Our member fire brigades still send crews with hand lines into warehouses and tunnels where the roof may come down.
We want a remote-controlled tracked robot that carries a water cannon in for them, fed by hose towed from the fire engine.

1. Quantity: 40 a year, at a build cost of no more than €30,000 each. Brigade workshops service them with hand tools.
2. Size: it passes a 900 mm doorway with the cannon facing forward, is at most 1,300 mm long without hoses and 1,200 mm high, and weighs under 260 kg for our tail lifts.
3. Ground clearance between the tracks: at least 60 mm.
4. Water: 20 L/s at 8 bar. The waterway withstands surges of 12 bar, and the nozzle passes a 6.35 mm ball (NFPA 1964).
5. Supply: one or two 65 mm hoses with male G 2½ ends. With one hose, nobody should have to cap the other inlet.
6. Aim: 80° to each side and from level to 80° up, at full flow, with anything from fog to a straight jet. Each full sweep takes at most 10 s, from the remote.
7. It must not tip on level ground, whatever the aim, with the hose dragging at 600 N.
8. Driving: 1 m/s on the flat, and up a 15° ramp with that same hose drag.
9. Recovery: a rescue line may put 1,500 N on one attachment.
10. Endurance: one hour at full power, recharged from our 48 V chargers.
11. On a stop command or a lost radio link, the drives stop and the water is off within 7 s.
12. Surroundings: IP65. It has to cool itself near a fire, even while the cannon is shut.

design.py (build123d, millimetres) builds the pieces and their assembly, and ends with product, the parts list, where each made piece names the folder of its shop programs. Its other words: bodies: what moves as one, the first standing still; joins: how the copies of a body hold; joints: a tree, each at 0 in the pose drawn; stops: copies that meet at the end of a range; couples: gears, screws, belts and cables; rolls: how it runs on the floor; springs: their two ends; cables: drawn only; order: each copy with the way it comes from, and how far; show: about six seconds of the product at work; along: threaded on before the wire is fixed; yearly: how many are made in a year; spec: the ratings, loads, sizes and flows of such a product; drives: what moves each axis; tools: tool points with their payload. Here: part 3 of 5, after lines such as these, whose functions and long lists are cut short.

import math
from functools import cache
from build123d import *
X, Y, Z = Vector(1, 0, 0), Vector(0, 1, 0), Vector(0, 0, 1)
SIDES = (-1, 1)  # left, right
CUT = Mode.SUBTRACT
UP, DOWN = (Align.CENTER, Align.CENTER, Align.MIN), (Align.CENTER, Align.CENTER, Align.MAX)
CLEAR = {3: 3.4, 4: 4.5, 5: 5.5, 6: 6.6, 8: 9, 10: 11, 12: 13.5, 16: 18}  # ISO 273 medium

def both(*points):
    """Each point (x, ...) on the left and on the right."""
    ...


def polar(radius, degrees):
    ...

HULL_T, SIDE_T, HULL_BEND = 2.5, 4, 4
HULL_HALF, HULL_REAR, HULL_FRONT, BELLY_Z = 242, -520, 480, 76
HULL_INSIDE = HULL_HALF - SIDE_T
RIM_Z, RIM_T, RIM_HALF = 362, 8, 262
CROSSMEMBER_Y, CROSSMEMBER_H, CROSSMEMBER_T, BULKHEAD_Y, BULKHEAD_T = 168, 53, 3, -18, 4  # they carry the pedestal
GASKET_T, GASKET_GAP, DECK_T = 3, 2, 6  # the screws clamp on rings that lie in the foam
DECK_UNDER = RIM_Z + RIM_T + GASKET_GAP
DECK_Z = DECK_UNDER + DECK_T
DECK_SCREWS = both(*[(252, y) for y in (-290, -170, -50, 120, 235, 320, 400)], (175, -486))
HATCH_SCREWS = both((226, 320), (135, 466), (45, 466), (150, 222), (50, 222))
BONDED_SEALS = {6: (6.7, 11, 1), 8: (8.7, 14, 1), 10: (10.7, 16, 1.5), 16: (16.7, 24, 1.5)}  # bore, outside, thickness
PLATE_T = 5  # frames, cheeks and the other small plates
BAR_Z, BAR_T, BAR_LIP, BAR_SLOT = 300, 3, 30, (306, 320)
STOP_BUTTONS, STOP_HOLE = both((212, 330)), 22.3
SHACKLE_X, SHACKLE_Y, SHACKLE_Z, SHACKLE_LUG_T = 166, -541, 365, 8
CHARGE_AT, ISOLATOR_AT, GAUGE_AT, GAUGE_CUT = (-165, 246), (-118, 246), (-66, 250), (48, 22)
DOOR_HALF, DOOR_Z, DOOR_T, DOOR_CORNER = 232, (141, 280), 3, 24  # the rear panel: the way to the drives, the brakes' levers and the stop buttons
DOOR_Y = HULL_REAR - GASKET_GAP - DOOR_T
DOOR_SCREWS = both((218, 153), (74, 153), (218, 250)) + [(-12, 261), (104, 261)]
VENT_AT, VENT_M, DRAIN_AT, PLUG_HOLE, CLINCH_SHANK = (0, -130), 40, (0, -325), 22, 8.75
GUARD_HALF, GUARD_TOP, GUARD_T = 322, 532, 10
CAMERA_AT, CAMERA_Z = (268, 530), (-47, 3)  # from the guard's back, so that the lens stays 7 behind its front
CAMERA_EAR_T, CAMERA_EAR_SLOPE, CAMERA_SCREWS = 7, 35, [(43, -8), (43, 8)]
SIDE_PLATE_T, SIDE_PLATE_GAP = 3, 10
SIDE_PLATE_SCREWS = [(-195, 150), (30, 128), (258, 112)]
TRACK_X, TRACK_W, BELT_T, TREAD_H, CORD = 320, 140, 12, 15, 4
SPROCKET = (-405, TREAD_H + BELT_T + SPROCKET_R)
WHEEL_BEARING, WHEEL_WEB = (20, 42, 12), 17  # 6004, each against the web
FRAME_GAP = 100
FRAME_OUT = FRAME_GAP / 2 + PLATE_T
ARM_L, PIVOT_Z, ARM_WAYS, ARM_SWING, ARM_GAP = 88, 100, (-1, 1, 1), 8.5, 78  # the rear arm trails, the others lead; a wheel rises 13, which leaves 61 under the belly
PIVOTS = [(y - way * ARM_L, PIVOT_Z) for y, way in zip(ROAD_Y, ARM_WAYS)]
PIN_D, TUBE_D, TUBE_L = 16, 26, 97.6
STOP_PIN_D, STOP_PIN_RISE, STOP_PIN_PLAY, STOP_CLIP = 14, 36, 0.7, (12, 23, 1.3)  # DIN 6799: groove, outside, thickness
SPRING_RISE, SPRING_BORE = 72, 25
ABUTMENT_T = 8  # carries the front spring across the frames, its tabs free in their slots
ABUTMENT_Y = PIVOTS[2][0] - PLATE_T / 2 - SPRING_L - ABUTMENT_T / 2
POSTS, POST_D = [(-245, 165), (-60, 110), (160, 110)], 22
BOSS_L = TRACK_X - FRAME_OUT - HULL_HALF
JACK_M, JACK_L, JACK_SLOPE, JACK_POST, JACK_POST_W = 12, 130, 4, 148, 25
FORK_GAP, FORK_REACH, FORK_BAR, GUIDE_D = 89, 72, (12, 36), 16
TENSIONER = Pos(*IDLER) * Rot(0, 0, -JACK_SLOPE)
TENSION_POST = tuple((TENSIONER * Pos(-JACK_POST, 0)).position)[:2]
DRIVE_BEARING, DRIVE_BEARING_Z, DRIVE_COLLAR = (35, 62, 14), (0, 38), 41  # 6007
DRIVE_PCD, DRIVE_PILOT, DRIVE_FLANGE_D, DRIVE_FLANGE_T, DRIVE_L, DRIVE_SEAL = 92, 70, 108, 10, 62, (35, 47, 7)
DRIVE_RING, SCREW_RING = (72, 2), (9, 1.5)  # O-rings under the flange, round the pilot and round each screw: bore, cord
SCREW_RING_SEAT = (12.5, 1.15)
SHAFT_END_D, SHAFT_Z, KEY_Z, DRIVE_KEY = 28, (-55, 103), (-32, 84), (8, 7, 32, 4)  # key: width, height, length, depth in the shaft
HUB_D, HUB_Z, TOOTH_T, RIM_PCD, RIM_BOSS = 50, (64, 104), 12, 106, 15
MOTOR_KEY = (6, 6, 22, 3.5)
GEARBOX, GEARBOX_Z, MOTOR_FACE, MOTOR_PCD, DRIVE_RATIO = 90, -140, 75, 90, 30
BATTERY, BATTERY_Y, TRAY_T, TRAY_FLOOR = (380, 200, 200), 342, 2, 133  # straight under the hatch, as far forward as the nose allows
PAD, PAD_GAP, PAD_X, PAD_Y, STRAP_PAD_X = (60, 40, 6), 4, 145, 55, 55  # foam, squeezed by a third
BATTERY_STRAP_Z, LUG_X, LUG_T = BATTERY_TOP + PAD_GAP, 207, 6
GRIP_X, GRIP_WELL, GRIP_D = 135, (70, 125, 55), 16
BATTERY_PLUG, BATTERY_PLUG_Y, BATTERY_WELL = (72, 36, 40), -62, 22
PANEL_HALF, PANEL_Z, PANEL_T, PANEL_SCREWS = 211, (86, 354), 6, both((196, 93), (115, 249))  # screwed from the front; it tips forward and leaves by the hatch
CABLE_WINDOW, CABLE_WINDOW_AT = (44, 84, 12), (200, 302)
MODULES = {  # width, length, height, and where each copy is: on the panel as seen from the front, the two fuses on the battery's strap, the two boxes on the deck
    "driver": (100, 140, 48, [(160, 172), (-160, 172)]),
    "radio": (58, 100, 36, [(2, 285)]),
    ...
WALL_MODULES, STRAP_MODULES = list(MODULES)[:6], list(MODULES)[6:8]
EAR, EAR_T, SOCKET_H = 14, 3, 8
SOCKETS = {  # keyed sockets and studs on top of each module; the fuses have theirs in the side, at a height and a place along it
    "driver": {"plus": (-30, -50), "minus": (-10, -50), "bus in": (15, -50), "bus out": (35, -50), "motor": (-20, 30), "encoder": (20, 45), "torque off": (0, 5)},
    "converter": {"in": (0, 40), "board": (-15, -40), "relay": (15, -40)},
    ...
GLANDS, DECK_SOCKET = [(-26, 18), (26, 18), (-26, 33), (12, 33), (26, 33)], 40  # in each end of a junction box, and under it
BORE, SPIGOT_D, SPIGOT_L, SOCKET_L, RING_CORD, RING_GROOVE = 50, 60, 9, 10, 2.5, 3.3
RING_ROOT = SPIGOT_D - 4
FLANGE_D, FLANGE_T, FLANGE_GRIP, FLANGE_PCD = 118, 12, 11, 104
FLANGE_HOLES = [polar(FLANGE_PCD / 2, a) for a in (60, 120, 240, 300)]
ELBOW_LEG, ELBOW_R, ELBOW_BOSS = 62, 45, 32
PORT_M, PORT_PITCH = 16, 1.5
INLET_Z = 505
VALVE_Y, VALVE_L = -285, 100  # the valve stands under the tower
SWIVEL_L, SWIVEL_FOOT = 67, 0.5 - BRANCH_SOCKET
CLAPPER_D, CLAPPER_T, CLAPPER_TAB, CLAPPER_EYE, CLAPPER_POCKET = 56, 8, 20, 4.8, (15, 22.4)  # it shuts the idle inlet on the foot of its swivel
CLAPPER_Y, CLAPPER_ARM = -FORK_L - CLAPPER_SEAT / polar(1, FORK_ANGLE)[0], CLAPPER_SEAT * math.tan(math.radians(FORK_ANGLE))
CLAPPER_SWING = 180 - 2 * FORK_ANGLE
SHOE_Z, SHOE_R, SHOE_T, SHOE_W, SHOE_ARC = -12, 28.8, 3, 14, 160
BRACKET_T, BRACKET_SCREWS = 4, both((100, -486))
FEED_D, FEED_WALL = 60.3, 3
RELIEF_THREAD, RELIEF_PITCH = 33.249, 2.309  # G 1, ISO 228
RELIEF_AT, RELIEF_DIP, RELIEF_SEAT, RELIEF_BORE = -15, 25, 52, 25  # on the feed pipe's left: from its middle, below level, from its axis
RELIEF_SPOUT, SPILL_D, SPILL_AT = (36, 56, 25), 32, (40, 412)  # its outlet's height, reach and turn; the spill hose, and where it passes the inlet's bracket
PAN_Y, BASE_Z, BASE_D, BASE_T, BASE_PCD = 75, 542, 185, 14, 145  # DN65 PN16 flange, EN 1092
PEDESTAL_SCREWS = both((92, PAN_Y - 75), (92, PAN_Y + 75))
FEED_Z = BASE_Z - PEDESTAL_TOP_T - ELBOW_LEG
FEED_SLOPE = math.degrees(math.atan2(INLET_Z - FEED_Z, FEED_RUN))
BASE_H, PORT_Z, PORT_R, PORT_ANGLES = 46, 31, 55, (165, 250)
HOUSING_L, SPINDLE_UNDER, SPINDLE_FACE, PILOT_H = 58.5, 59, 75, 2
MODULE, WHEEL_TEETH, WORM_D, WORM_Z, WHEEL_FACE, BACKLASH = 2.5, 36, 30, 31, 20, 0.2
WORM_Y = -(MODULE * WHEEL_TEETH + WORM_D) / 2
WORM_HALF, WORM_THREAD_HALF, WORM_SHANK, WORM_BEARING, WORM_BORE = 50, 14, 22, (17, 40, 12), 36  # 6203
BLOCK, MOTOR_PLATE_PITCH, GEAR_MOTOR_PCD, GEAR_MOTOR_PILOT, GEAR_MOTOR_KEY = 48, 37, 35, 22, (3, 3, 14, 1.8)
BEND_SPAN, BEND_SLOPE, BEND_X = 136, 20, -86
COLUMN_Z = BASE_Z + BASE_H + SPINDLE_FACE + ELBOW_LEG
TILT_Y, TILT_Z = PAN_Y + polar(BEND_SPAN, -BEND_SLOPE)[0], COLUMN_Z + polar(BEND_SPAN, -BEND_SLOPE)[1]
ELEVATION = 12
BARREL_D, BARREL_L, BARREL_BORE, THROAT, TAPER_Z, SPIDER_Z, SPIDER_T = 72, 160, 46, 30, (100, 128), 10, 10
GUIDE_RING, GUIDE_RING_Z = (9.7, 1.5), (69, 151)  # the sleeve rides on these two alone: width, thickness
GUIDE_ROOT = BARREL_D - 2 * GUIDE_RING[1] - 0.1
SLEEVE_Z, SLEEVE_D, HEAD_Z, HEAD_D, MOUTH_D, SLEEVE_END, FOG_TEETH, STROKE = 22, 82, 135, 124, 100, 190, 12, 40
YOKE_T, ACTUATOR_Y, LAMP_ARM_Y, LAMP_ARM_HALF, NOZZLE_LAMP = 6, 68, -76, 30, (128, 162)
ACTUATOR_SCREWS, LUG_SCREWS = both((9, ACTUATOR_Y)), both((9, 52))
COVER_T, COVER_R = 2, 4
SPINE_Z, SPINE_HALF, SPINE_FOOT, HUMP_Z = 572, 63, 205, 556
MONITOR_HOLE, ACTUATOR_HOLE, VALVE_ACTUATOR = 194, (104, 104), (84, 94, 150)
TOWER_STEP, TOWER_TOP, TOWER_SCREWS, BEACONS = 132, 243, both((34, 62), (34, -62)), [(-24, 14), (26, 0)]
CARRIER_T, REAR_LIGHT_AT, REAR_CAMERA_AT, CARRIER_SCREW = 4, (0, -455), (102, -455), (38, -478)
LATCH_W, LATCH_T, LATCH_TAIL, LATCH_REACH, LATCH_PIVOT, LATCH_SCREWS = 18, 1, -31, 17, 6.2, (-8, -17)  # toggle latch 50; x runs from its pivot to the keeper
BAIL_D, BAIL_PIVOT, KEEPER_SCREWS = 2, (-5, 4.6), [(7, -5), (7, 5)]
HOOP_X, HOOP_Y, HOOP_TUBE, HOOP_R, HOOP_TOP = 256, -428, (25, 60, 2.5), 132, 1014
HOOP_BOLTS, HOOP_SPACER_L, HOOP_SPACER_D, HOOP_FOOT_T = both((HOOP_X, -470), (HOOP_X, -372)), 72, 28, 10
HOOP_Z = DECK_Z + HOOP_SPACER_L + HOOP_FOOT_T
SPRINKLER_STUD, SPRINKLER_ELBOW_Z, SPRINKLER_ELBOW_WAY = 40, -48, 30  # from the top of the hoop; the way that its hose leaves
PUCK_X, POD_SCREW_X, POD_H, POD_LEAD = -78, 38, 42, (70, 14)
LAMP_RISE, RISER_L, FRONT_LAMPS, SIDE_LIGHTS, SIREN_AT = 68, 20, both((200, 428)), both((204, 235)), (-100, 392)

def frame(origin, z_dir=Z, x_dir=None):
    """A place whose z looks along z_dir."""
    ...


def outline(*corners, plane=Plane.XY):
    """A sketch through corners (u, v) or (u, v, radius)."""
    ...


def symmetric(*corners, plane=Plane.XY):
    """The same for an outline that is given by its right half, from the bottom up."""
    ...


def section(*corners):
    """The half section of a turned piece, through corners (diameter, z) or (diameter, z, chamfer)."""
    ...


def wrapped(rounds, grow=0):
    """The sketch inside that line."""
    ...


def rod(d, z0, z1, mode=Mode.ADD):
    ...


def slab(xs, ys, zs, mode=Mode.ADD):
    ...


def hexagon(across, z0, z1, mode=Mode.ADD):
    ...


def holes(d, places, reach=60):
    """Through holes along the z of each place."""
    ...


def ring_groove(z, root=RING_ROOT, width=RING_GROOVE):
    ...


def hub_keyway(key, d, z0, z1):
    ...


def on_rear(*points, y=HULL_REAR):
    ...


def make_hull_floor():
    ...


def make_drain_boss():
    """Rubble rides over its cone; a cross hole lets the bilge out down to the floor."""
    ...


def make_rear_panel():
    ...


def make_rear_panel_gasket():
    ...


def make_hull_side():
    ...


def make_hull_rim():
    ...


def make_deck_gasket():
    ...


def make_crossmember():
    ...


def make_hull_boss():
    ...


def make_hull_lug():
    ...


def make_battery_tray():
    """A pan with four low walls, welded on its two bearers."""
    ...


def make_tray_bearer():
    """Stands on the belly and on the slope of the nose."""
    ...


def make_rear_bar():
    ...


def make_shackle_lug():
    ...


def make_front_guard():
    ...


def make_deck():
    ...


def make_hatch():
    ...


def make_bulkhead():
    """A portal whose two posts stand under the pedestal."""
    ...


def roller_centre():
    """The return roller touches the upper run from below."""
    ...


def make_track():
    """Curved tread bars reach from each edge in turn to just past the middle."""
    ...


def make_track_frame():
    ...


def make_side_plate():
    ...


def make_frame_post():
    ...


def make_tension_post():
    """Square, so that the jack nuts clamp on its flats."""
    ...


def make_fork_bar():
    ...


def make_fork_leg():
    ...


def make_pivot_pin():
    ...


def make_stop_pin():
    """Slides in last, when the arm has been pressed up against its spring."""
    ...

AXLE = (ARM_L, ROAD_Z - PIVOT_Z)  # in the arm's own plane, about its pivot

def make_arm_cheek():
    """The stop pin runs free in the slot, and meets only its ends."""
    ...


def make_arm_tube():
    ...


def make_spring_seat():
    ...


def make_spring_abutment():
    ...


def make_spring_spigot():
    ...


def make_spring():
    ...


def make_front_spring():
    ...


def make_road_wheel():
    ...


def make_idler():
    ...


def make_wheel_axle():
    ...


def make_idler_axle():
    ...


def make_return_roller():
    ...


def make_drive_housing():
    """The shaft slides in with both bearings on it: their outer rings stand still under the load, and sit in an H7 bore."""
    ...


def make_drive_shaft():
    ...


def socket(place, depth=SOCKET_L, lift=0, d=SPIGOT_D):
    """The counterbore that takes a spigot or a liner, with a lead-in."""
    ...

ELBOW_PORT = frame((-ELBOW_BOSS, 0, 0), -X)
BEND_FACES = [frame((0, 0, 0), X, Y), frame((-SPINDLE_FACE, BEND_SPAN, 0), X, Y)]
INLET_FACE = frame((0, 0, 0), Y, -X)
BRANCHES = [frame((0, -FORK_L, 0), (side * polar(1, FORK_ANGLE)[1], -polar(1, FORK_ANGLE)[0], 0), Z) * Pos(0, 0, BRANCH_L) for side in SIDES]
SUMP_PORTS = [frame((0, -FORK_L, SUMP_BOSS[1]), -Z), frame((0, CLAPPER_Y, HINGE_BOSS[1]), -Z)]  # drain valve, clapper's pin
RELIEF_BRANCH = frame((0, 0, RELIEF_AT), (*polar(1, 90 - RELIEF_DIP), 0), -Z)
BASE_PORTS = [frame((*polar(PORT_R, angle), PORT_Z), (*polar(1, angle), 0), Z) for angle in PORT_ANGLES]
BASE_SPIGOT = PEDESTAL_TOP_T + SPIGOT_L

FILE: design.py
def make_hoop():
    w, h, wall = HOOP_TUBE
    with BuildPart() as hoop:
        with BuildLine(Plane.XZ) as path:
            FilletPolyline((-HOOP_X, HOOP_Z), (-HOOP_X, HOOP_TOP), (HOOP_X, HOOP_TOP), (HOOP_X, HOOP_Z), radius=HOOP_R)
        with BuildSketch(Plane((-HOOP_X, 0, HOOP_Z))):
            RectangleRounded(w, h, 4)
            RectangleRounded(w - 2 * wall, h - 2 * wall, 4 - wall, mode=CUT)
        sweep(path=path.line)
        holes(12.5, [(0, 0, HOOP_TOP), (PUCK_X, 0, HOOP_TOP)])
        holes(3.3, [(x, 0, HOOP_TOP - w / 2) for x in (-POD_SCREW_X, POD_SCREW_X)], 6)
        holes(22, [(*POD_LEAD, HOOP_TOP - w / 2)], 6)
    return hoop.part


def make_hoop_foot():
    ys = [y for _, y in HOOP_BOLTS]
    with BuildPart() as foot:
        extrude(symmetric((19, min(ys) - 16, 8), (19, max(ys) + 30, 8)), amount=HOOP_FOOT_T, dir=Z)
        holes(CLEAR[10], [(0, y) for y in set(ys)])
        holes(14, [(0, HOOP_Y)])
    return foot.part


def spacer(d, m, length):
    with BuildPart() as part:
        revolve(section((CLEAR[m], 0), (d, 0, 0.5), (d, length, 0.5), (CLEAR[m], length)), Axis.Z)
    return part.part


def make_hoop_spacer():
    return spacer(HOOP_SPACER_D, 10, HOOP_SPACER_L)


def make_lamp_riser():
    return spacer(HOOP_SPACER_D, 8, RISER_L)


def make_hoop_pod():
    """Hides the sprinkler's elbow and the leads under the hoop."""
    with BuildPart() as pod:
        extrude(symmetric((72, -POD_H, 40), (106, 0), plane=Plane.XZ), amount=HOOP_TUBE[1] / 2 - 2, both=True)
        extrude(symmetric((70.5, 3 - POD_H, 37), (102, 0), plane=Plane.XZ), amount=HOOP_TUBE[1] / 2 - 5, both=True, mode=CUT)
        with Locations(*both((POD_SCREW_X, 0))):
            rod(13, 1 - POD_H, 0)
            rod(9, -POD_H, -6, CUT)
            rod(CLEAR[4], -6, 0, CUT)
        holes(5, [(0, 0, -POD_H)], 6)  # drain
    return pod.part


# ---------------------------------------------------------------- standard parts

def shank(m, length):
    return section((0, -length), (m, -length, 0.1 * m), (m, 0), (0, 0))


def cap_screw(m, length):  # ISO 4762
    head, key = {3: (5.5, 2.5), 4: (7, 3), 5: (8.5, 4), 6: (10, 5), 8: (13, 6), 10: (16, 8), 16: (24, 14)}[m]
    with BuildPart() as screw:
        revolve(shank(m, length), Axis.Z)
        revolve(section((0, 0), (head, 0), (head, m, 0.1 * m), (0, m)), Axis.Z)
        hexagon(key, 0.45 * m, m, CUT)
    return screw.part


def button_screw(m, length):  # ISO 7380
    head, key = {5: (9.5, 3), 6: (10.5, 4), 8: (14, 5)}[m]
    with BuildPart() as screw:
        revolve(shank(m, length), Axis.Z)
        revolve(outline((0, 0), (head / 2, 0), (head / 2, 0.1 * m), (0.36 * head, 0.55 * m, 0.5 * m), (0, 0.55 * m), plane=Plane.XZ), Axis.Z)
        hexagon(key, 0.2 * m, m, CUT)
    return screw.part


SPANNER = {5: 8, 6: 10, 8: 13, 10: 16, 12: 18, 16: 24, 22: 27, 28: 34, 40: 46}


def hex_bolt(m, length):  # ISO 4017
    with BuildPart() as bolt:
        revolve(shank(m, length), Axis.Z)
        hexagon(SPANNER[m], 0, {8: 5.3, 10: 6.4, 12: 7.5}[m])
    return bolt.part


def countersunk_screw(m, length):  # ISO 10642
    with BuildPart() as screw:
        revolve(section((0, -length), (m, -length, 0.1 * m), (m, -0.62 * m), (2.24 * m, 0), (0, 0)), Axis.Z)
        hexagon(2.5, -1.8, 0, CUT)
    return screw.part


def set_screw(m, length):  # ISO 4026
    with BuildPart() as screw:
        revolve(shank(m, length), Axis.Z)
        hexagon(m / 2, -0.45 * m, 0, CUT)
    return screw.part


def tapping_screw(d, length):
    head, height = {2.9: (5.6, 2.2), 4.2: (8, 3.1)}[d]
    with BuildPart() as screw:
        revolve(section((0, -length), (d, -length, 0.3 * d), (d, 0), (head, 0), (head, height, 0.8), (0, height)), Axis.Z)
    return screw.part


def nut(m, height):
    with BuildPart() as part:
        hexagon(SPANNER[m], 0, height)
        Hole(m / 2)
    return part.part


def lock_nut(m):  # ISO 7040
    height, collar = {5: (4.7, 6.2), 6: (5.2, 7), 8: (6.8, 9.2), 10: (8.4, 11.4)}[m]
    with BuildPart() as part:
        hexagon(SPANNER[m], 0, height)
        rod(0.9 * SPANNER[m], height, collar)
        Hole(m / 2)
    return part.part


def ring(bore, outer, z0, z1):
    with BuildPart() as part:
        rod(outer, z0, z1)
        rod(bore, z0, z1, CUT)
    return part.part


def bonded_seal(m):
    bore, outer, t = BONDED_SEALS[m]
    return ring(bore, outer, 0, t)

def inner_ring(bore, outer, width):
    with BuildPart() as part:
        revolve(section((bore, 0, 0.3), (bore + 0.32 * (outer - bore), 0), (bore + 0.32 * (outer - bore), width), (bore, width, 0.3)), Axis.Z)
    return part.part


def outer_ring(bore, outer, width):
    """With its balls and seals."""
    with BuildPart() as part:
        revolve(section((bore + 0.32 * (outer - bore) + 0.4, 0.4), (bore + 0.68 * (outer - bore), 0.4), (bore + 0.68 * (outer - bore), 0), (outer, 0, 0.3), (outer, width, 0.3),
                        (bore + 0.68 * (outer - bore), width), (bore + 0.68 * (outer - bore), width - 0.4), (bore + 0.32 * (outer - bore) + 0.4, width - 0.4)), Axis.Z)
    return part.part


def circlip(bore, outer, t):
    with BuildPart() as clip:
        add(ring(bore, outer, 0, t))
        slab((-3.5, 3.5), (-outer, 0), (0, t), CUT)
    return clip.part


def e_clip(groove, outer, t):  # DIN 6799
    with BuildPart() as clip:
        add(ring(groove, outer, 0, t))
        slab((-0.42 * groove, 0.42 * groove), (-outer, 0), (0, t), CUT)
    return clip.part


def make_clinch_nut():
    with BuildPart() as part:
        revolve(section((6, -0.9), (CLINCH_SHANK, -0.9), (CLINCH_SHANK, 0), (11, 0), (11, 4), (6, 4)), Axis.Z)
    return part.part


def o_ring(bore, cord):
    with BuildPart() as part:
        Torus((bore + cord) / 2, cord / 2)
    return part.part


def parallel_key(key):  # DIN 6885 A
    with BuildPart() as part:
        with BuildSketch():
            SlotOverall(key[2], key[0])
        extrude(amount=key[1])
    return part.part


def standoff(m, length, across):
    with BuildPart() as part:
        hexagon(across, 0, length)
        rod(m, -6, 0)
        rod(m, length - min(2.5 * m, length - 2), length, CUT)
    return part.part


def make_shaft_seal():
    d, outer, w = DRIVE_SEAL
    with BuildPart() as seal:
        revolve(section((d, 0), (outer, 0), (outer, w, 0.4), (d, w), (d, w - 1), (d + 3, w - 2.5), (d, 2)), Axis.Z)
    return seal.part


def make_arm_bush():
    with BuildPart() as bush:
        revolve(section((PIN_D, -16), (PIN_D + 2, -16, 0.5), (PIN_D + 2, 0), (24, 0), (24, 1), (PIN_D, 1)), Axis.Z)
    return bush.part


def make_guide_ring():
    """A strip with a straight gap, which is opened over the barrel."""
    with BuildPart() as strip:
        add(ring(GUIDE_ROOT, GUIDE_ROOT + 2 * GUIDE_RING[1], -GUIDE_RING[0] / 2, GUIDE_RING[0] / 2))
        slab((0, BARREL_D), (-1, 1), (-GUIDE_RING[0], GUIDE_RING[0]), CUT)
    return strip.part


def make_grease_nipple():
    with BuildPart() as nipple:
        revolve(section((0, -5.5), (6, -5.5), (6, 3), (4.5, 5), (4.5, 7), (6.5, 8.5), (4, 10.5), (0, 10.5)), Axis.Z)
        hexagon(7, 0, 3)
    return nipple.part


def hole_plug(wall):
    with BuildPart() as plug:
        revolve(section((19, 0.6 - wall), (22.4, 0.6 - wall, 0.5), (22.4, 0), (27, 0), (25, 2.5), (0, 3), (0, 0), (19, 0)), Axis.Z)
    return plug.part


def make_drain_plug():  # DIN 908
    with BuildPart() as plug:
        revolve(shank(PORT_M, 12), Axis.Z)
        rod(21, 0, 3)
        hexagon(8, -4.5, 3, CUT)
    return plug.part


def make_hull_vent():
    """Its membrane breathes and keeps water out; it bursts if the cells should vent."""
    with BuildPart() as vent:
        revolve(section((32, -15), (VENT_M, -15), (VENT_M, 0), (52, 0), (52, 18, 3), (0, 18), (0, 4), (32, 4)), Axis.Z)
        with PolarLocations(25, 8):
            slab((-3, 3), (-5, 5), (7, 13), CUT)
    return vent.part


def grommet(d, bore):
    with BuildPart() as part:
        revolve(section((bore, -COVER_T - 2), (d + 2, -COVER_T - 2, 1), (d + 2, -COVER_T), (d, -COVER_T), (d, 0), (d + 5, 0), (d + 5, 2, 1), (bore, 2)), Axis.Z)
    return part.part


def make_edge_trim():
    """A U of rubber round a window of the bulkhead."""
    window = RectangleRounded(*CABLE_WINDOW)
    with BuildPart() as trim:
        extrude(Pos(0, 0, 1.5) * offset(window, 3.5, mode=Mode.PRIVATE), amount=-BULKHEAD_T - 3)
        slab((-50, 50), (-50, 50), (-BULKHEAD_T, 0), CUT)
        extrude(window, amount=-BULKHEAD_T)
        extrude(offset(window, -1.5, mode=Mode.PRIVATE), amount=10, both=True, mode=CUT)
    return trim.part


def make_shackle():
    """The bow hangs from its pin, which lies along x."""
    jaw = SHACKLE_LUG_T / 2 + 5.5
    with BuildPart() as bow:
        with BuildLine(Plane.XZ) as path:
            Spline((-jaw, -5), (-18, -28), (0, -48), (18, -28), (jaw, -5), tangents=((0, -1), (0, 1)))
        with BuildSketch(Plane((-jaw, 0, -5))):
            Circle(4)
        sweep(path=path.line)
        with Locations(*[frame((side * jaw, 0, 0), X) for side in SIDES]):
            rod(21, -4.5, 4.5)
        holes(10, [frame((0, 0, 0), X)])
        holes(10.4, [frame((jaw, 0, 0), X)], jaw)
    return bow.part


def make_shackle_pin():
    with BuildPart() as pin:
        rod(10, -14, 14)
        rod(15, 14, 17)
        slab((-6, 6), (-2, 2), (17, 27))
    return pin.part


# ---------------------------------------------------------------- bought units

def make_gearbox():
    half = GEARBOX / 2
    with BuildPart() as case:
        extrude(symmetric((half, -half, 8), (half, half, 8), plane=Plane.XY.offset(-SIDE_T)), amount=18, dir=-Z)
        rod(GEARBOX - 4, GEARBOX_Z, -SIDE_T)
        extrude(symmetric((half, -half, 6), (half, half, 6), plane=Plane.XY.offset(GEARBOX_Z - half)), amount=GEARBOX, dir=Z)
        slab((0, MOTOR_FACE), (-40, 40), (GEARBOX_Z - 40, GEARBOX_Z + 40))
        rod(DRIVE_PILOT + 0.1, -8.5, 0, CUT)
        rod(44.2, GEARBOX_Z + 10, 0, CUT)
        rod(60.2, -90.1, -69.9, CUT)
        holes(8, [(*polar(DRIVE_PCD / 2, 45 + 90 * k), -SIDE_T) for k in range(4)], 17)
        with Locations(frame((MOTOR_FACE, 0, GEARBOX_Z), X)):
            rod(36.2, -MOTOR_FACE - 10, 0, CUT)
            rod(46.2, -24.1, -11.9, CUT)
            rod(70.1, -3.5, 0, CUT)
            with PolarLocations(MOTOR_PCD / 2, 4, 45):
                rod(5, -13, 0, CUT)
    return case.part


def make_gearbox_output():
    with BuildPart() as output:
        rod(44, GEARBOX_Z + 18.5, -9)
        rod(60, -90, -70)  # its bearing
        rod(SHAFT_END_D, SHAFT_Z[0] - 2, 0, CUT)
        hub_keyway(DRIVE_KEY, SHAFT_END_D, SHAFT_Z[0] - 2, 0)
    return output.part


def make_gearbox_input():
    with BuildPart() as hub:
        rod(36, -MOTOR_FACE - 8, -5)
        rod(46, -24, -12)  # its bearing
        rod(19, -35, 0, CUT)
        hub_keyway(MOTOR_KEY, 19, -35, 0)
    return hub.part


def make_track_motor():
    with BuildPart() as motor:
        extrude(symmetric((40, -40, 4), (40, 40, 4)), amount=10, dir=Z)
        extrude(symmetric((16, -39), (39, -16), (39, 16), (16, 39)), amount=140, dir=Z)
        rod(70, -3, 0)
        slab((39, 52), (-14, 14), (104, 134))  # power socket
        rod(19.2, -3, 140, CUT)
        rod(45, 26, 128, CUT)
        with PolarLocations(MOTOR_PCD / 2, 4, 45):
            rod(CLEAR[5], 0, 10, CUT)
    return motor.part


def make_track_rotor():
    with BuildPart() as rotor:
        rod(19, -33, 190)
        rod(44, 27, 127)
        slab((0, 9.5 + MOTOR_KEY[1] - MOTOR_KEY[3]), (-MOTOR_KEY[0] / 2, MOTOR_KEY[0] / 2), (-8 - MOTOR_KEY[2], -8))
    return rotor.part


def make_track_brake():
    with BuildPart() as brake:
        add(ring(19.2, 76, 140, 176))
        slab((30, 88), (-26, -18), (163, 168))  # hand release, which latches
        slab((80, 88), (-26, -18), (135, 168))
    return brake.part


def make_track_encoder():
    with BuildPart() as encoder:
        revolve(section((19.2, 176), (64, 176), (62, 204, 2), (0, 204), (0, 191), (19.2, 191)), Axis.Z)
        slab((28, 40), (-9, 9), (181, 199))  # socket for encoder, Hall sensors and brake
    return encoder.part


GEAR_MOTOR_L = 116  # the nozzle's flange swings past the pan motor's end


def make_gear_motor():
    with BuildPart() as motor:
        revolve(section((10.2, -2.5), (GEAR_MOTOR_PILOT, -2.5), (GEAR_MOTOR_PILOT, 0), (42, 0), (42, 46), (41, 46), (41, GEAR_MOTOR_L - 14), (38, GEAR_MOTOR_L - 14), (38, GEAR_MOTOR_L, 2), (0, GEAR_MOTOR_L),
                        (0, 8.5), (10.2, 8.5)), Axis.Z)
        with PolarLocations(GEAR_MOTOR_PCD / 2, 4):
            rod(4, 0, 8, CUT)
    return motor.part


def make_gear_motor_shaft():
    width, height, length, depth = GEAR_MOTOR_KEY
    with BuildPart() as shaft:
        revolve(section((0, -22), (9.98, -22, 0.4), (9.98, 8), (0, 8)), Axis.Z)
        slab((0, 5 + height - depth), (-width / 2, width / 2), (-6 - length, -6))
    return shaft.part


def make_end_sensor():
    with BuildPart() as sensor:
        slab((-6, 6), (-6.5, 8), (0, 12))
        Hole(CLEAR[3] / 2)
    return sensor.part


ACTUATOR_Z, ACTUATOR_ROD_Z = (FLANGE_T + YOKE_T, 118), 50


def make_actuator():
    with BuildPart() as case:
        extrude(symmetric((16, -16, 6), (16, 14, 6), plane=Plane.XY.offset(ACTUATOR_Z[0])), amount=ACTUATOR_Z[1] - ACTUATOR_Z[0], dir=Z)
        rod(10.2, ACTUATOR_ROD_Z, ACTUATOR_Z[1], CUT)
        holes(4, [(x, 0, ACTUATOR_Z[0]) for x, _ in ACTUATOR_SCREWS], 10)
    return case.part


def make_actuator_rod():
    with BuildPart() as part:
        rod(10, ACTUATOR_ROD_Z, HEAD_Z - YOKE_T)
        rod(5, HEAD_Z - YOKE_T - 12, HEAD_Z, CUT)
    return part.part


VALVE_ENDS = [frame((0, side * VALVE_L / 2, 0), Y * side) for side in SIDES]
BALL_D, VALVE_NECK = 80, 85


def make_valve_body():
    with BuildPart() as body:
        with Locations(*VALVE_ENDS):
            rod(FLANGE_D - 2, -FLANGE_T, 0)
            rod(94, -VALVE_L / 2, 0)
        rod(50, 0, VALVE_NECK)
        Sphere(BALL_D / 2 + 0.05, mode=CUT)
        rod(16.1, 0, VALVE_NECK, CUT)
        holes(BORE, [frame((0, 0, 0), Y)])
        for end in VALVE_ENDS:
            socket(end)
        holes(6, [end * Pos(*p) for end in VALVE_ENDS for p in FLANGE_HOLES], FLANGE_T)
    return body.part


def make_valve_ball():
    with BuildPart() as ball:
        Sphere(BALL_D / 2)
        rod(16, 0, VALVE_NECK + 20)
        holes(BORE, [frame((0, 0, 0), Y)])
    return ball.part


def make_valve_actuator():
    with BuildPart() as case:
        with BuildSketch(Plane.XY.offset(VALVE_NECK)):
            RectangleRounded(*VALVE_ACTUATOR[:2], 12)
        extrude(amount=VALVE_ACTUATOR[2])
        fillet(case.edges().group_by(Axis.Z)[-1], 6)
        rod(16.1, VALVE_NECK, VALVE_NECK + 20.5, CUT)
    return case.part


def make_weld_outlet():
    """Its saddle sits on the feed pipe, which lies along x."""
    with BuildPart() as outlet:
        revolve(section((RELIEF_BORE, 0), (42, 0), (42, RELIEF_SEAT, 0.5), (RELIEF_THREAD, RELIEF_SEAT), (RELIEF_THREAD, RELIEF_SEAT - 18), (RELIEF_BORE, RELIEF_SEAT - 18)), Axis.Z)
        holes(FEED_D, [frame((0, 0, 0), X)])
    return outlet.part


SPOUT = Rot(0, 0, -RELIEF_SPOUT[2]) * frame((0, 0, RELIEF_SPOUT[0]), X)


def make_relief_valve():
    """An angle valve: the spring's bonnet lies in line with the stud, and the hose tail across it."""
    with BuildPart() as valve:
        add(fitting(RELIEF_THREAD, 14, 41, (38, 7), (46, 16), (46, 54), (32, 62), (32, 96), (20, 100)))
        with Locations(SPOUT):
            rod(SPILL_D, 0, RELIEF_SPOUT[1])
            rod(SPILL_D + 3, RELIEF_SPOUT[1] - 16, RELIEF_SPOUT[1] - 4)  # hose clip
            rod(RELIEF_BORE, 0, RELIEF_SPOUT[1], CUT)
        rod(RELIEF_BORE, -14, 18, CUT)
    return valve.part


def fitting(m, stud, across, *body):
    """A threaded fitting: its stud points down, and a hexagon carries a turned body."""
    with BuildPart() as part:
        rod(m, -stud, 0)
        hexagon(across, 0, 7)
        revolve(section((0, 7), *body, (0, body[-1][1])), Axis.Z)
    return part.part


def make_transmitter():
    return fitting(PORT_M, 11, 22, (25, 7), (25, 56), (18, 60), (20, 74), (10, 80))


def make_drain_valve():
    return fitting(PORT_M, 11, 22, (20, 7), (20, 26), (12, 28), (12, 34))


def make_hose_elbow():
    with BuildPart() as part:
        add(fitting(10, 9, 14, (13, 7), (13, 18)))
        with Locations(frame((0, 0, 12), X)):
            rod(12, 0, 20)
    return part.part


def make_sprinkler():
    return fitting(12, SPRINKLER_STUD, 22, (12, 7), (12, 20), (30, 22), (30, 25), (8, 32))


def make_sprinkler_elbow():
    """Screwed on the spray head's hollow stud; its body swivels toward the hose."""
    with BuildPart() as elbow:
        hexagon(17, 8 - SPRINKLER_STUD, -SPRINKLER_STUD - 2)
        rod(13, SPRINKLER_ELBOW_Z - 7, -SPRINKLER_STUD - 2)
        with Locations(frame((0, 0, SPRINKLER_ELBOW_Z - 0.5), X)):
            rod(12, 0, 20)
        rod(12, -SPRINKLER_STUD - 1, 0, CUT)
    return elbow.part


def make_puck():
    with BuildPart() as puck:
        revolve(section((0, -HOOP_TUBE[0] - 8), (12, -HOOP_TUBE[0] - 8), (12, 0), (46, 0), (44, 13, 4), (0, 13)), Axis.Z)
    return puck.part


def antenna(length, collar):
    with BuildPart() as part:
        revolve(section((0, -20), (12, -20), (12, 0), (32, 0), (32, 12, 2), (24, 12), (24, 100), (20, 106), (20, length - 14), (22, length - 14), (22, length, 2), (0, length)),
                Axis.Z)
        revolve(section((0, collar), (24, collar, 1), (24, collar + 20, 1), (0, collar + 20)), Axis.Z)  # coupling nut of the rod
        for z in range(22, 90, 8):  # the coils of its spring
            ring_groove(z, 21, 3)
    return part.part


def foot(height):
    """The post of a lamp or camera, tapped M8 from below."""
    rod(26, 0, height)
    rod(8, 0, 18, CUT)


def bowl(height, *corners):
    """A body turned about the y axis at that height, through corners (radius, y)."""
    revolve(outline(*corners, plane=Plane.XY.offset(height)), Axis((0, 0, height), Y))


def make_lamp():
    with BuildPart() as lamp:
        bowl(LAMP_RISE, (0, -46), (24, -46, 5), (26, -22), (44, -4, 30), (48, 32), (0, 32))
        foot(LAMP_RISE - 20)
    return lamp.part


def make_lamp_bezel():
    with BuildPart() as bezel:
        bowl(LAMP_RISE, (0, 32), (51, 32, 2), (51, 47, 3), (43, 47), (43, 43), (0, 45))
    return bezel.part


def make_siren():
    with BuildPart() as siren:
        bowl(82, (0, -30), (44, -26, 34), (52, 22, 3), (46, 22), (14, 0), (10, 20), (0, 24))
        foot(50)
    return siren.part


def make_work_light():
    with BuildPart() as light:
        extrude(symmetric((62, 22, 8), (62, 76, 8), plane=Plane.XZ), amount=28, both=True)
        slab((-50, 50), (-28, -25), (29, 69), CUT)
        with GridLocations(12, 0, 9, 1):
            slab((-3, 3), (14, 28), (22, 76), CUT)  # cooling fins
        foot(23)
    return light.part


def make_light_lens():
    with BuildPart() as lens:
        slab((-49.9, 49.9), (-28.5, -25), (29.1, 68.9))
    return lens.part


def make_front_camera():
    back, rim = CAMERA_Z
    with BuildPart() as camera:
        revolve(section((0, back), (40, back, 3), (46, back + 12), (46, rim, 1), (36, rim), (34, rim - 2), (0, rim - 2)), Axis.Z)
        with PolarLocations(19, 10):
            slab((-6, 6), (-2, 2), (back, back + 18), CUT)  # cooling fins
        extrude(outline((0, -15), (CAMERA_SCREWS[0][0] + 7, -15, 6), (CAMERA_SCREWS[0][0] + 7, 15, 6), (0, 15)), amount=CAMERA_EAR_T, dir=-Z)
        holes(CLEAR[6], CAMERA_SCREWS)
    return camera.part


def make_rear_camera():
    with BuildPart() as camera:
        extrude(symmetric((33, 20, 5), (33, 66, 5), plane=Plane.XZ), amount=25, both=True)
        with Locations(frame((0, -25, 43), -Y)):
            rod(26, -3, 0, CUT)
        foot(21)
    return camera.part


def make_beacon():
    with BuildPart() as beacon:
        revolve(outline((0, -14), (11, -14), (11, 0), (18, 0), (18, 36, 16), (0, 36), plane=Plane.XZ), Axis.Z)
    return beacon.part


def make_stop_collar():
    with BuildPart() as collar:
        revolve(section((0, -13), (22, -13), (22, 0), (44, 0), (44, 20, 2), (34, 20), (34, 10), (0, 10)), Axis.Z)
    return collar.part


def make_stop_head():
    with BuildPart() as head:
        revolve(outline((0, 10), (9, 10), (9, 17), (15, 17), (15, 32, 7), (0, 32), plane=Plane.XZ), Axis.Z)
    return head.part


def make_stop_contacts():
    with BuildPart() as contacts:
        slab((-13, 13), (-13, 13), (-19, -13))
        slab((-10, 10), (-19, 19), (-47, -19))
    return contacts.part


def make_charge_socket():
    with BuildPart() as part:
        extrude(symmetric((21, -22, 4), (21, 22, 4)), amount=11, dir=Z)
        rod(28, -30, 0)
    return part.part


def make_isolator():
    with BuildPart() as part:
        revolve(section((0, -45), (22, -45), (22, 0), (36, 0), (34, 10, 2), (0, 10)), Axis.Z)
        slab((-4, 4), (-15, 15), (10, 22))
    return part.part


def make_gauge():
    x, y = GAUGE_CUT[0] / 2, GAUGE_CUT[1] / 2
    with BuildPart() as gauge:
        slab((-x - 3, x + 3), (-y - 2, y + 2), (0, 3))
        slab((-x, x), (-y, y), (-20, 0))
        extrude(symmetric((x, -DOOR_T - 6), (x + 0.8, -DOOR_T), plane=Plane.XZ), amount=4, both=True)  # barbs
    return gauge.part


def make_latch():
    """The base, with two ears and the lever's rivet."""
    half, ear = 4.85, 3.5
    with BuildPart() as base:
        slab((LATCH_TAIL + 4, ear), (-half, half), (0, LATCH_T))
        extrude(outline((-ear, 0), (ear, 0), (ear, LATCH_PIVOT + ear, ear - 0.1), (-ear, LATCH_PIVOT + ear, ear - 0.1), plane=Plane.XZ), amount=half, both=True)
        slab((-ear, ear), (LATCH_T - half, half - LATCH_T), (LATCH_T, 20), CUT)
        holes(3.2, [(x, 0) for x in LATCH_SCREWS], 2)
        with Locations(frame((0, 0, LATCH_PIVOT), Y)):
            rod(2.5, -6.7, 6.7)
            for side in SIDES:
                rod(4, side * 6.1, side * 6.7)
    return base.part


def make_latch_lever():
    """Shut, the bail's pivot lies past the line from the hook to the lever's pivot."""
    half, nose = 6, 4.8
    top = LATCH_PIVOT + nose
    with BuildPart() as lever:
        extrude(Plane.XZ * wrapped([(0, LATCH_PIVOT, nose), (0.72 * LATCH_TAIL, top - LATCH_T, LATCH_T), (*BAIL_PIVOT, BAIL_D / 2 + LATCH_T)]), amount=half, both=True)
        slab((LATCH_TAIL, nose), (LATCH_T - half, half - LATCH_T), (0, top - LATCH_T), CUT)
        slab((0, nose), (LATCH_T - half, half - LATCH_T), (0, top), CUT)
        extrude(outline((0.7 * LATCH_TAIL, top - LATCH_T), (0.85 * LATCH_TAIL, top - LATCH_T), (LATCH_TAIL, top + LATCH_T), (LATCH_TAIL, top + 2 * LATCH_T), (0.85 * LATCH_TAIL, top),
                        (0.7 * LATCH_TAIL, top), plane=Plane.XZ), amount=half, both=True)  # finger tab
        holes(6.2, [(x, 0, top) for x in LATCH_SCREWS], 2 * LATCH_T)  # for the driver
        holes(2.6, [frame((0, 0, LATCH_PIVOT), Y)])
        holes(BAIL_D + 0.1, [frame((BAIL_PIVOT[0], 0, BAIL_PIVOT[1]), Y)])
    return lever.part


def make_latch_bail():
    (x0, z), x1, y = BAIL_PIVOT, LATCH_REACH + BAIL_D / 2, (LATCH_W - BAIL_D) / 2
    with BuildPart() as bail:
        with BuildLine() as path:
            FilletPolyline((x0 - BAIL_D / 2, -y, z), (x1, -y, z), (x1, y, z), (x0 - BAIL_D / 2, y, z), radius=1.3 * BAIL_D)
        with BuildSketch(Plane((x0 - BAIL_D / 2, -y, z), x_dir=Y, z_dir=X)):
            Circle(BAIL_D / 2)
        sweep(path=path.line)
        with Locations(frame((x0, 0, z), Y)):  # its ends turn in through the lever
            for side in SIDES:
                rod(BAIL_D - 0.02, side * 5, side * y)
    return bail.part


def make_keeper():
    curl = BAIL_PIVOT[1] + 1.5
    with BuildPart() as keeper:
        extrude(outline((0.2, -LATCH_W / 2, 1.5), (11.2, -LATCH_W / 2, 1.5), (11.2, LATCH_W / 2, 1.5), (0.2, LATCH_W / 2, 1.5)), amount=LATCH_T, dir=Z)
        extrude(outline((2, 0), (2, LATCH_T), (0, LATCH_T), (0, curl + 2, 1.9), (2, curl + 2), (2, curl + 3), (-LATCH_T, curl + 3, 2.9), (-LATCH_T, 0, 0.9), plane=Plane.XZ), amount=4.75,
                both=True)
        holes(3.2, KEEPER_SCREWS, 2)
    return keeper.part


def make_battery():
    """A bar across a well at each end takes a hand; the keyed socket lies in its top."""
    (w, l, depth), top = GRIP_WELL, BATTERY[2]
    with BuildPart() as battery:
        Box(*BATTERY, align=UP)
        fillet(battery.edges().filter_by(Axis.Z), 8)
        with Locations(*both((GRIP_X, 0, top))):
            Box(w, l, depth, align=DOWN, mode=CUT)
        with Locations(*[frame(p, Y) for p in both((GRIP_X, 0, top - GRIP_D / 2 - 1))]):
            Cylinder(GRIP_D / 2, l)
        extrude(Pos(0, BATTERY_PLUG_Y, top) * plug_sketch(0.2), amount=-BATTERY_WELL, dir=Z, mode=CUT)
        for side in SIDES:  # the plug's catches
            slab((side * BATTERY_PLUG[0] / 2, side * (BATTERY_PLUG[0] / 2 + 1.2)), (BATTERY_PLUG_Y - 6, BATTERY_PLUG_Y + 6), (top - 14, top - 6), CUT)
    return battery.part


def plug_sketch(play=0):
    x, y = BATTERY_PLUG[0] / 2 + play, BATTERY_PLUG[1] / 2 + play
    return symmetric((x, -y), (x, y - 8), (x - 8, y))


def make_battery_plug():
    x, height = BATTERY_PLUG[0] / 2, BATTERY_PLUG[2]
    with BuildPart() as plug:
        extrude(plug_sketch(), amount=height, dir=Z)
        extrude(symmetric((x, BATTERY_WELL - 13), (x + 0.8, BATTERY_WELL - 6), plane=Plane.XZ), amount=5, both=True)  # barbs
        slab((-25, 25), (0, 30), (height - 4, height))  # pull tab
    return plug.part


def module_socket(name, label):
    """The mouth of a socket."""
    (w, _, h, _), (u, v) = MODULES[name], SOCKETS[name][label]
    return frame((-w / 2 - SOCKET_H, v, u), -X) if name in STRAP_MODULES else Pos(u, v, h + SOCKET_H)


def module(name, fins=0, lid=False):
    """A box of electronics with two ears."""
    w, l, h, _ = MODULES[name]
    with BuildPart() as box:
        Box(w, l, h, align=UP)
        fillet(box.edges().filter_by(Axis.Z), 3)
        Box(min(w - 6, 24), l + 2 * EAR, EAR_T, align=UP)
        holes(CLEAR[4], [(0, way * (l + EAR) / 2) for way in SIDES])
        if fins:
            with GridLocations(w / (fins + 1), 0, fins, 1):
                slab((-2.5, 2.5), (-l / 2, l / 2), (h - 10, h), CUT)
        if lid:
            with BuildSketch(Plane.XY.offset(h)):
                RectangleRounded(w - 12, l - 12, 4)
            extrude(amount=SOCKET_H)
        else:
            with Locations(*[module_socket(name, label) for label in SOCKETS[name]]):
                rod(12, -SOCKET_H - 10, 0)
        if name == "junction":
            rod(DECK_SOCKET, -22, 0)  # sealed socket through the deck
            with Locations(*[frame((x, way * l / 2, z), Y * way) for x, z in GLANDS for way in SIDES]):
                rod(12, 0, SOCKET_H)
    return box.part


# ---------------------------------------------------------------- places

def level(points, z, way=Z):
    return [frame((x, y, z), way) for x, y in points]


def flip(z):
    return frame((0, 0, z), -Z)


def faces(z):
    """Two places on an axis, which look away from each other."""
    return [flip(-z), Pos(0, 0, z)]


def sealed(places, m):
    """Where a head or a fitting bears, with a bonded seal under it."""
    return [place * Pos(0, 0, BONDED_SEALS[m][2]) for place in places]


def elbow_at(origin, first, second):
    return frame(origin, Vector(first).cross(second), first)


def flange_screws(face, grip=FLANGE_GRIP):
    return [face * Pos(*p) * flip(-grip) for p in FLANGE_HOLES]


def on_key(key, d, z):
    return frame((d / 2 - key[3], 0, z), X, Z)


UNITS = [frame((side * TRACK_X, 0, 0), X) for side in SIDES]
ARMS = [unit * Pos(*pivot) * Rot(0, 90 - 90 * way, 0) for unit in UNITS for pivot, way in zip(PIVOTS, ARM_WAYS)]
IDLERS = [unit * TENSIONER for unit in UNITS]
ROLLERS = [unit * Pos(*roller_centre()) for unit in UNITS]
WHEELS = [arm * Pos(*AXLE) for arm in ARMS] + IDLERS
SEATS = [arm * frame((0, SPRING_RISE, 0), -X, Z) for arm in ARMS]
ABUTMENTS = [unit * frame((ABUTMENT_Y, PIVOT_Z + SPRING_RISE, 0), X, Z) for unit in UNITS]
SEAT_FACES = [seat * Pos(0, 0, PLATE_T / 2) for seat in SEATS]
ABUTMENT_FACES = [abutment * Pos(0, 0, ABUTMENT_T / 2) for abutment in ABUTMENTS]
SPRINGS = [SEAT_FACES[0], ABUTMENT_FACES[0], SEAT_FACES[3], ABUTMENT_FACES[1]]
PINS = [unit * Pos(*p) for unit in UNITS for p in (*PIVOTS, roller_centre())]
JACKS = [idler * frame((-FORK_REACH, 0, 0), X, Y) for idler in IDLERS]
JACK_NUTS = [idler * frame((way * JACK_POST_W / 2 - JACK_POST, 0, 0), X * way, Y) for idler in IDLERS for way in (1, -1)]
STOP_PINS = [unit * Pos(y, z + STOP_PIN_RISE) for unit in UNITS for y, z in PIVOTS]
OUTWARD = [[frame((side * HULL_HALF, *p), X * side) for p in (*POSTS, TENSION_POST)] for side in SIDES]
HULL_BOLTS = [place * flip(-SIDE_T) for place in OUTWARD[0] + OUTWARD[1]]
PLATE_STUDS = [frame((side * (TRACK_X + FRAME_OUT), *p), X * side) for side in SIDES for p in SIDE_PLATE_SCREWS]
DRIVES = [frame((side * HULL_HALF, *SPROCKET), X * side) for side in SIDES]
DRIVE_SCREWS = [drive * Pos(*polar(DRIVE_PCD / 2, 45 + 90 * k), DRIVE_FLANGE_T) for drive in DRIVES for k in range(4)]
SPROCKETS = [unit * Pos(*SPROCKET) for unit in UNITS]
RIM_BOLTS = [place * Pos(*polar(RIM_PCD / 2, 45 + 90 * k)) for place in SPROCKETS for k in range(4)]
MOTORS = [frame((side * (HULL_HALF + GEARBOX_Z), SPROCKET[0] + MOTOR_FACE, SPROCKET[1]), Y, Z) for side in SIDES]
WALL = frame((0, BULKHEAD_Y, 0), Y, -X)
PANEL = WALL * Pos(0, 0, PANEL_T)
DOOR = on_rear((0, 0), y=DOOR_Y)[0]
MOUNTS = {**dict.fromkeys(WALL_MODULES, PANEL), **dict.fromkeys(STRAP_MODULES, frame((0, BATTERY_Y, BATTERY_STRAP_Z + LUG_T), Z, Y)), "junction": Pos(0, 0, DECK_Z)}
DRAIN = frame((*DRAIN_AT, BELLY_Z), -Z)

INLET = Pos(0, VALVE_Y - VALVE_L / 2, INLET_Z)
VALVE = Pos(0, VALVE_Y, INLET_Z)
SWIVELS = [INLET * branch for branch in BRANCHES]
HINGE = INLET * Pos(0, CLAPPER_Y)
CLAPPER = HINGE * Rot(0, 0, CLAPPER_SWING / 2) * frame((0, 0, 0), X, Y)  # shut on the left inlet
CLAPPER_FACES = [CLAPPER * Pos(CLAPPER_ARM, 0) * face for face in faces(CLAPPER_T / 2)]
PIPE_FLANGES = [frame((0, VALVE_Y + VALVE_L / 2, INLET_Z), -Y), frame((0, PAN_Y - ELBOW_LEG, FEED_Z), Y)]
FEED = frame((PIPE_FLANGES[0].position + PIPE_FLANGES[1].position) / 2, (0, *polar(1, -FEED_SLOPE)), (0, *polar(1, -90 - FEED_SLOPE)))
RELIEF = FEED * RELIEF_BRANCH * Pos(0, 0, RELIEF_SEAT)
BASE = Pos(0, PAN_Y, BASE_Z)
JET = Vector(0, *polar(1, ELEVATION))
HOUSINGS = [BASE * Pos(0, 0, BASE_H), frame((-ELBOW_LEG - SPINDLE_FACE, TILT_Y, TILT_Z), X)]  # pan, tilt
SPINDLES = [HOUSINGS[0], HOUSINGS[1] * Rot(0, 0, ELEVATION)]
WORM_AXES = [housing * frame((0, WORM_Y, WORM_Z), X, -Y) for housing in HOUSINGS]
WORMS = [WORM_AXES[0], WORM_AXES[1] * Rot(0, 0, -ELEVATION * WHEEL_TEETH)]
GEAR_MOTORS = [axis * Pos(0, 0, WORM_HALF + PLATE_T) for axis in WORM_AXES]
ELBOWS = [elbow_at((0, PAN_Y, FEED_Z), Z, -Y), elbow_at((0, PAN_Y, COLUMN_Z), -Z, -X), elbow_at((0, TILT_Y, TILT_Z), -X, JET)]  # feed, column, nozzle
BEND = frame((-ELBOW_LEG, PAN_Y, COLUMN_Z), (0, *polar(1, 90 - BEND_SLOPE)))
NOZZLE = frame(Vector(0, TILT_Y, TILT_Z) + JET * ELBOW_LEG, JET, -X)
SLEEVES = [INLET * INLET_FACE, BEND * BEND_FACES[0]]
PORTS = [BASE * port for port in BASE_PORTS] + [elbow * ELBOW_PORT for elbow in reversed(ELBOWS)] + [INLET * SUMP_PORTS[0]]  # three caps, transmitter, two drain valves
WATER_RINGS = {
    "sleeve": [sleeve * Pos(0, 0, side * SPIGOT_L / 2) for sleeve in SLEEVES for side in SIDES],
    "pipe": [flange * Pos(0, 0, SPIGOT_L / 2) for flange in PIPE_FLANGES],
    "base": [BASE * Pos(0, 0, SPIGOT_L / 2 - BASE_SPIGOT)],
    "spindle": [spindle * Pos(0, 0, SPINDLE_FACE + SPIGOT_L / 2) for spindle in SPINDLES],
    "nozzle": [NOZZLE * Pos(0, 0, -SPIGOT_L / 2)],
}
TURNING_RINGS = [swivel * Pos(0, 0, SWIVEL_FOOT + 5) for swivel in SWIVELS] + [spindle * Pos(0, 0, -SPIGOT_L / 2) for spindle in SPINDLES]
SHOES = [swivel * Pos(0, 0, SHOE_Z) * Rot(0, 0, turn) for swivel in SWIVELS for turn in (180, 0)]
LAMPS = [*level(FRONT_LAMPS, DECK_Z + RISER_L), NOZZLE * frame((NOZZLE_LAMP[0], LAMP_ARM_Y, NOZZLE_LAMP[1]), Y, -X)]

LIGHTS = [*[Pos(x, y, DECK_Z) * Rot(0, 0, math.copysign(90, x)) for x, y in SIDE_LIGHTS], Pos(*REAR_LIGHT_AT, SPINE_Z + CARRIER_T)]
CAMERAS = [frame((side * CAMERA_AT[0], HULL_FRONT, CAMERA_AT[1]), Y, (X * side).rotate(Axis.Y, side * CAMERA_EAR_SLOPE)) for side in SIDES]
STOPS = on_rear(*STOP_BUTTONS, y=HULL_REAR - BAR_T)
TOWER = Pos(0, VALVE_Y, SPINE_Z)
BEACON_PLACES = [TOWER * Pos(*p, TOWER_TOP) for p in BEACONS]
HOOP_UNDER = HOOP_TOP - HOOP_TUBE[0] / 2
HOOP_FITTINGS = level([(0, HOOP_Y), (PUCK_X, HOOP_Y)], HOOP_UNDER + HOOP_TUBE[0])  # sprinkler, puck
UNDER_HATCH = level([*FRONT_LAMPS, *SIDE_LIGHTS, SIREN_AT], DECK_UNDER, -Z)

if __name__ == "__main__":
    def each(part, places):
        return [place * part for place in places]

    def within(places, inner):
        return [place * spot for place in places for spot in inner]

    def round_about(pcd, z, start=45):
        return [Pos(*polar(pcd / 2, start + 90 * k), z) for k in range(4)]

    def mounted(name, fins=0):
        return each(module(name, fins), within([MOUNTS[name]], level(MODULES[name][3], 0)))

    wheel_bearings = within(WHEELS, faces(WHEEL_WEB))
    drive_bearings = within(DRIVES, [Pos(0, 0, z) for z in DRIVE_BEARING_Z])
    worm_bearings = within(WORMS, [Pos(0, 0, z) for z in (-WORM_HALF, WORM_HALF - WORM_BEARING[2])])
    water_ring, gear_motor, beacon = o_ring(RING_ROOT, RING_CORD), make_gear_motor(), make_beacon()

    assembly = Compound(children=[
        Pos() * make_hull_floor(),  # Hull floor-1
        *each(make_hull_side(), [frame((x, 0, 0), X) for x in (-HULL_HALF, HULL_INSIDE)]),  # Hull side
        Pos(0, 0, RIM_Z) * make_hull_rim(),  # Hull rim-1
        frame((0, CROSSMEMBER_Y + CROSSMEMBER_T, RIM_Z), -Y) * make_crossmember(),  # Crossmember-1
        WALL * make_bulkhead(),  # Bulkhead-1
        *each(make_hull_boss(), OUTWARD[0] + OUTWARD[1]),  # Hull boss
        *each(make_hull_lug(), [frame((side * LUG_X, BATTERY_Y, BATTERY_STRAP_Z), Z, X * side) for side in SIDES]),  # Hull lug
        *each(make_tray_bearer(), [frame((side * PAD_X, 0, 0), X) for side in SIDES]),  # Tray bearer
        Pos(0, BATTERY_Y, TRAY_FLOOR) * make_battery_tray(),  # Battery tray-1
        Pos(*DRAIN_AT, BELLY_Z) * make_drain_boss(),  # Drain boss-1
        Pos(0, HULL_REAR, 0) * make_rear_bar(),  # Rear bar-1
        *each(make_shackle_lug(), [frame((side * SHACKLE_X, SHACKLE_Y, SHACKLE_Z), X) for side in SIDES]),  # Shackle lug
        frame((0, HULL_FRONT + GUARD_T, 0), -Y) * make_front_guard(),  # Front guard-1
        *each(make_shackle(), [frame((side * SHACKLE_X, SHACKLE_Y, SHACKLE_Z), Z, X * -side) for side in SIDES]),  # Shackle
        *each(make_shackle_pin(), [frame((side * SHACKLE_X, SHACKLE_Y, SHACKLE_Z), X * -side) for side in SIDES]),  # Shackle pin
        Pos(0, 0, DECK_UNDER - (GASKET_GAP + GASKET_T) / 2) * make_deck_gasket(),  # Deck gasket-1
        *each(ring(6.4, 12, -GASKET_GAP, 0), level(DECK_SCREWS + BRACKET_SCREWS + HATCH_SCREWS, DECK_UNDER)),  # Gasket ring
        *each(ring(10.5, 20, 0, GASKET_GAP), level(PEDESTAL_SCREWS + HOOP_BOLTS, RIM_Z + RIM_T)),  # Gasket washer
        Pos(0, 0, DECK_UNDER) * make_deck(),  # Deck-1
        *each(button_screw(6, 16), level(DECK_SCREWS, DECK_Z)),  # Deck screw
        Pos(0, 0, DECK_UNDER) * make_hatch(),  # Hatch-1
        *each(bonded_seal(6), level(HATCH_SCREWS, DECK_Z)),  # Hatch screw seal
        *each(button_screw(6, 16), sealed(level(HATCH_SCREWS, DECK_Z), 6)),  # Hatch screw
        *each(make_clinch_nut(), within([DOOR], level(DOOR_SCREWS, DOOR_Y - HULL_REAR - HULL_T, -Z)) + within([WALL], level(PANEL_SCREWS, -BULKHEAD_T, -Z))),  # Clinch nut
        DOOR * Pos(0, 0, -DOOR_T - (GASKET_GAP + GASKET_T) / 2) * make_rear_panel_gasket(),  # Rear panel gasket-1
        *each(ring(6.4, 12, -GASKET_GAP, 0), within([DOOR], level(DOOR_SCREWS, -DOOR_T))),  # Rear panel ring
        DOOR * make_rear_panel(),  # Rear panel-1
        *each(bonded_seal(6), within([DOOR], level(DOOR_SCREWS, 0))),  # Rear panel seal
        *each(button_screw(6, 16), sealed(within([DOOR], level(DOOR_SCREWS, 0)), 6)),  # Rear panel screw
        Pos(*VENT_AT, DECK_Z) * make_hull_vent(),  # Hull vent-1
        frame((*VENT_AT, DECK_UNDER), -Z) * nut(VENT_M, 7),  # Vent nut-1
        DRAIN * bonded_seal(PORT_M),  # Drain plug seal-1
        sealed([DRAIN], PORT_M)[0] * make_drain_plug(),  # Drain plug-1

        *each(make_track(), UNITS),  # Track
        *each(make_track_frame(), within(UNITS, [Pos(0, 0, -FRAME_OUT), Pos(0, 0, FRAME_GAP / 2)])),  # Track frame
        *each(make_frame_post(), within(UNITS, [Pos(*p) for p in POSTS])),  # Frame post
        *each(make_tension_post(), within(IDLERS, [Pos(-JACK_POST, 0)])),  # Tension post
        *each(hex_bolt(10, 20), within(OUTWARD[0] + OUTWARD[1], [Pos(0, 0, BOSS_L + 2 * FRAME_OUT)])),  # Post bolt
        *each(bonded_seal(10), HULL_BOLTS),  # Hull bolt seal
        *each(hex_bolt(10, 50), sealed(HULL_BOLTS, 10)),  # Hull bolt
        *each(make_pivot_pin(), PINS),  # Pivot pin
        *each(hex_bolt(8, 20), within(PINS, faces(FRAME_OUT))),  # Pivot bolt
        *each(make_stop_pin(), STOP_PINS),  # Stop pin
        *each(e_clip(*STOP_CLIP), within(STOP_PINS, faces(FRAME_OUT + 0.3))),  # Stop pin clip
        *each(make_arm_cheek(), within(ARMS, [Pos(0, 0, -ARM_GAP / 2 - PLATE_T), Pos(0, 0, ARM_GAP / 2)])),  # Arm cheek
        *each(make_arm_tube(), ARMS),  # Arm tube
        *each(make_arm_bush(), within(ARMS, faces(TUBE_L / 2))),  # Arm bush
        *each(make_spring_seat(), SEATS),  # Spring seat
        *each(make_spring_abutment(), ABUTMENTS),  # Spring abutment
        *each(make_spring_spigot(), SEAT_FACES + ABUTMENT_FACES),  # Spring spigot
        *each(make_spring(), SPRINGS[::2]),  # Spring
        *each(make_front_spring(), SPRINGS[1::2]),  # Front spring
        *each(make_road_wheel(), WHEELS[:6]),  # Road wheel
        *each(make_wheel_axle(), WHEELS[:6]),  # Wheel axle
        *each(button_screw(8, 20), within(WHEELS[:6], faces(ARM_GAP / 2 + PLATE_T))),  # Axle screw
        *each(make_idler(), IDLERS),  # Idler
        *each(make_idler_axle(), IDLERS),  # Idler axle
        *each(inner_ring(*WHEEL_BEARING), wheel_bearings),  # Wheel bearing inner ring
        *each(outer_ring(*WHEEL_BEARING), wheel_bearings),  # Wheel bearing outer ring
        *each(circlip(36.3, 44.5, 1.75), within(WHEELS, faces(WHEEL_WEB + WHEEL_BEARING[2]))),  # Wheel circlip
        *each(make_fork_bar(), within(IDLERS, [Pos(-FORK_REACH - FORK_BAR[0] / 2, 0)])),  # Fork bar
        *each(make_fork_leg(), within(IDLERS, faces(FORK_GAP / 2))),  # Fork leg
        *each(cap_screw(10, 20), within(IDLERS, faces(FORK_GAP / 2 + PLATE_T))),  # Idler screw
        *each(hex_bolt(JACK_M, JACK_L), JACKS),  # Jack screw
        *each(nut(JACK_M, 10.8), JACK_NUTS),  # Jack nut
        *each(make_return_roller(), ROLLERS),  # Return roller
        *each(make_side_plate(), [frame((side * (TRACK_X + FRAME_OUT + SIDE_PLATE_GAP + SIDE_PLATE_T / 2) - SIDE_PLATE_T / 2, 0, 0), X) for side in SIDES]),  # Side plate
        *each(ring(5.3, 10, 0, SIDE_PLATE_GAP), PLATE_STUDS),  # Side plate spacer
        *each(button_screw(5, 20), within(PLATE_STUDS, [Pos(0, 0, SIDE_PLATE_GAP + SIDE_PLATE_T)])),  # Side plate screw

        *each(make_drive_housing(), DRIVES),  # Drive housing
        *each(o_ring(*DRIVE_RING), within(DRIVES, [Pos(0, 0, 0.75)])),  # Housing O-ring
        *each(o_ring(*SCREW_RING), within(DRIVES, round_about(DRIVE_PCD, SCREW_RING_SEAT[1] / 2))),  # Screw O-ring
        *each(bonded_seal(8), DRIVE_SCREWS),  # Drive screw seal
        *each(cap_screw(8, 30), sealed(DRIVE_SCREWS, 8)),  # Drive housing screw
        *each(inner_ring(*DRIVE_BEARING), drive_bearings),  # Drive bearing inner ring
        *each(outer_ring(*DRIVE_BEARING), drive_bearings),  # Drive bearing outer ring
        *each(circlip(54, 65, 2), within(DRIVES, [Pos(0, 0, -2)])),  # Drive circlip
        *each(make_shaft_seal(), within(DRIVES, [Pos(0, 0, DRIVE_L - DRIVE_SEAL[2])])),  # Shaft seal
        *each(make_drive_shaft(), DRIVES),  # Drive shaft
        *each(parallel_key(DRIVE_KEY), within(DRIVES, [on_key(DRIVE_KEY, SHAFT_END_D, z) for z in KEY_Z])),  # Drive key
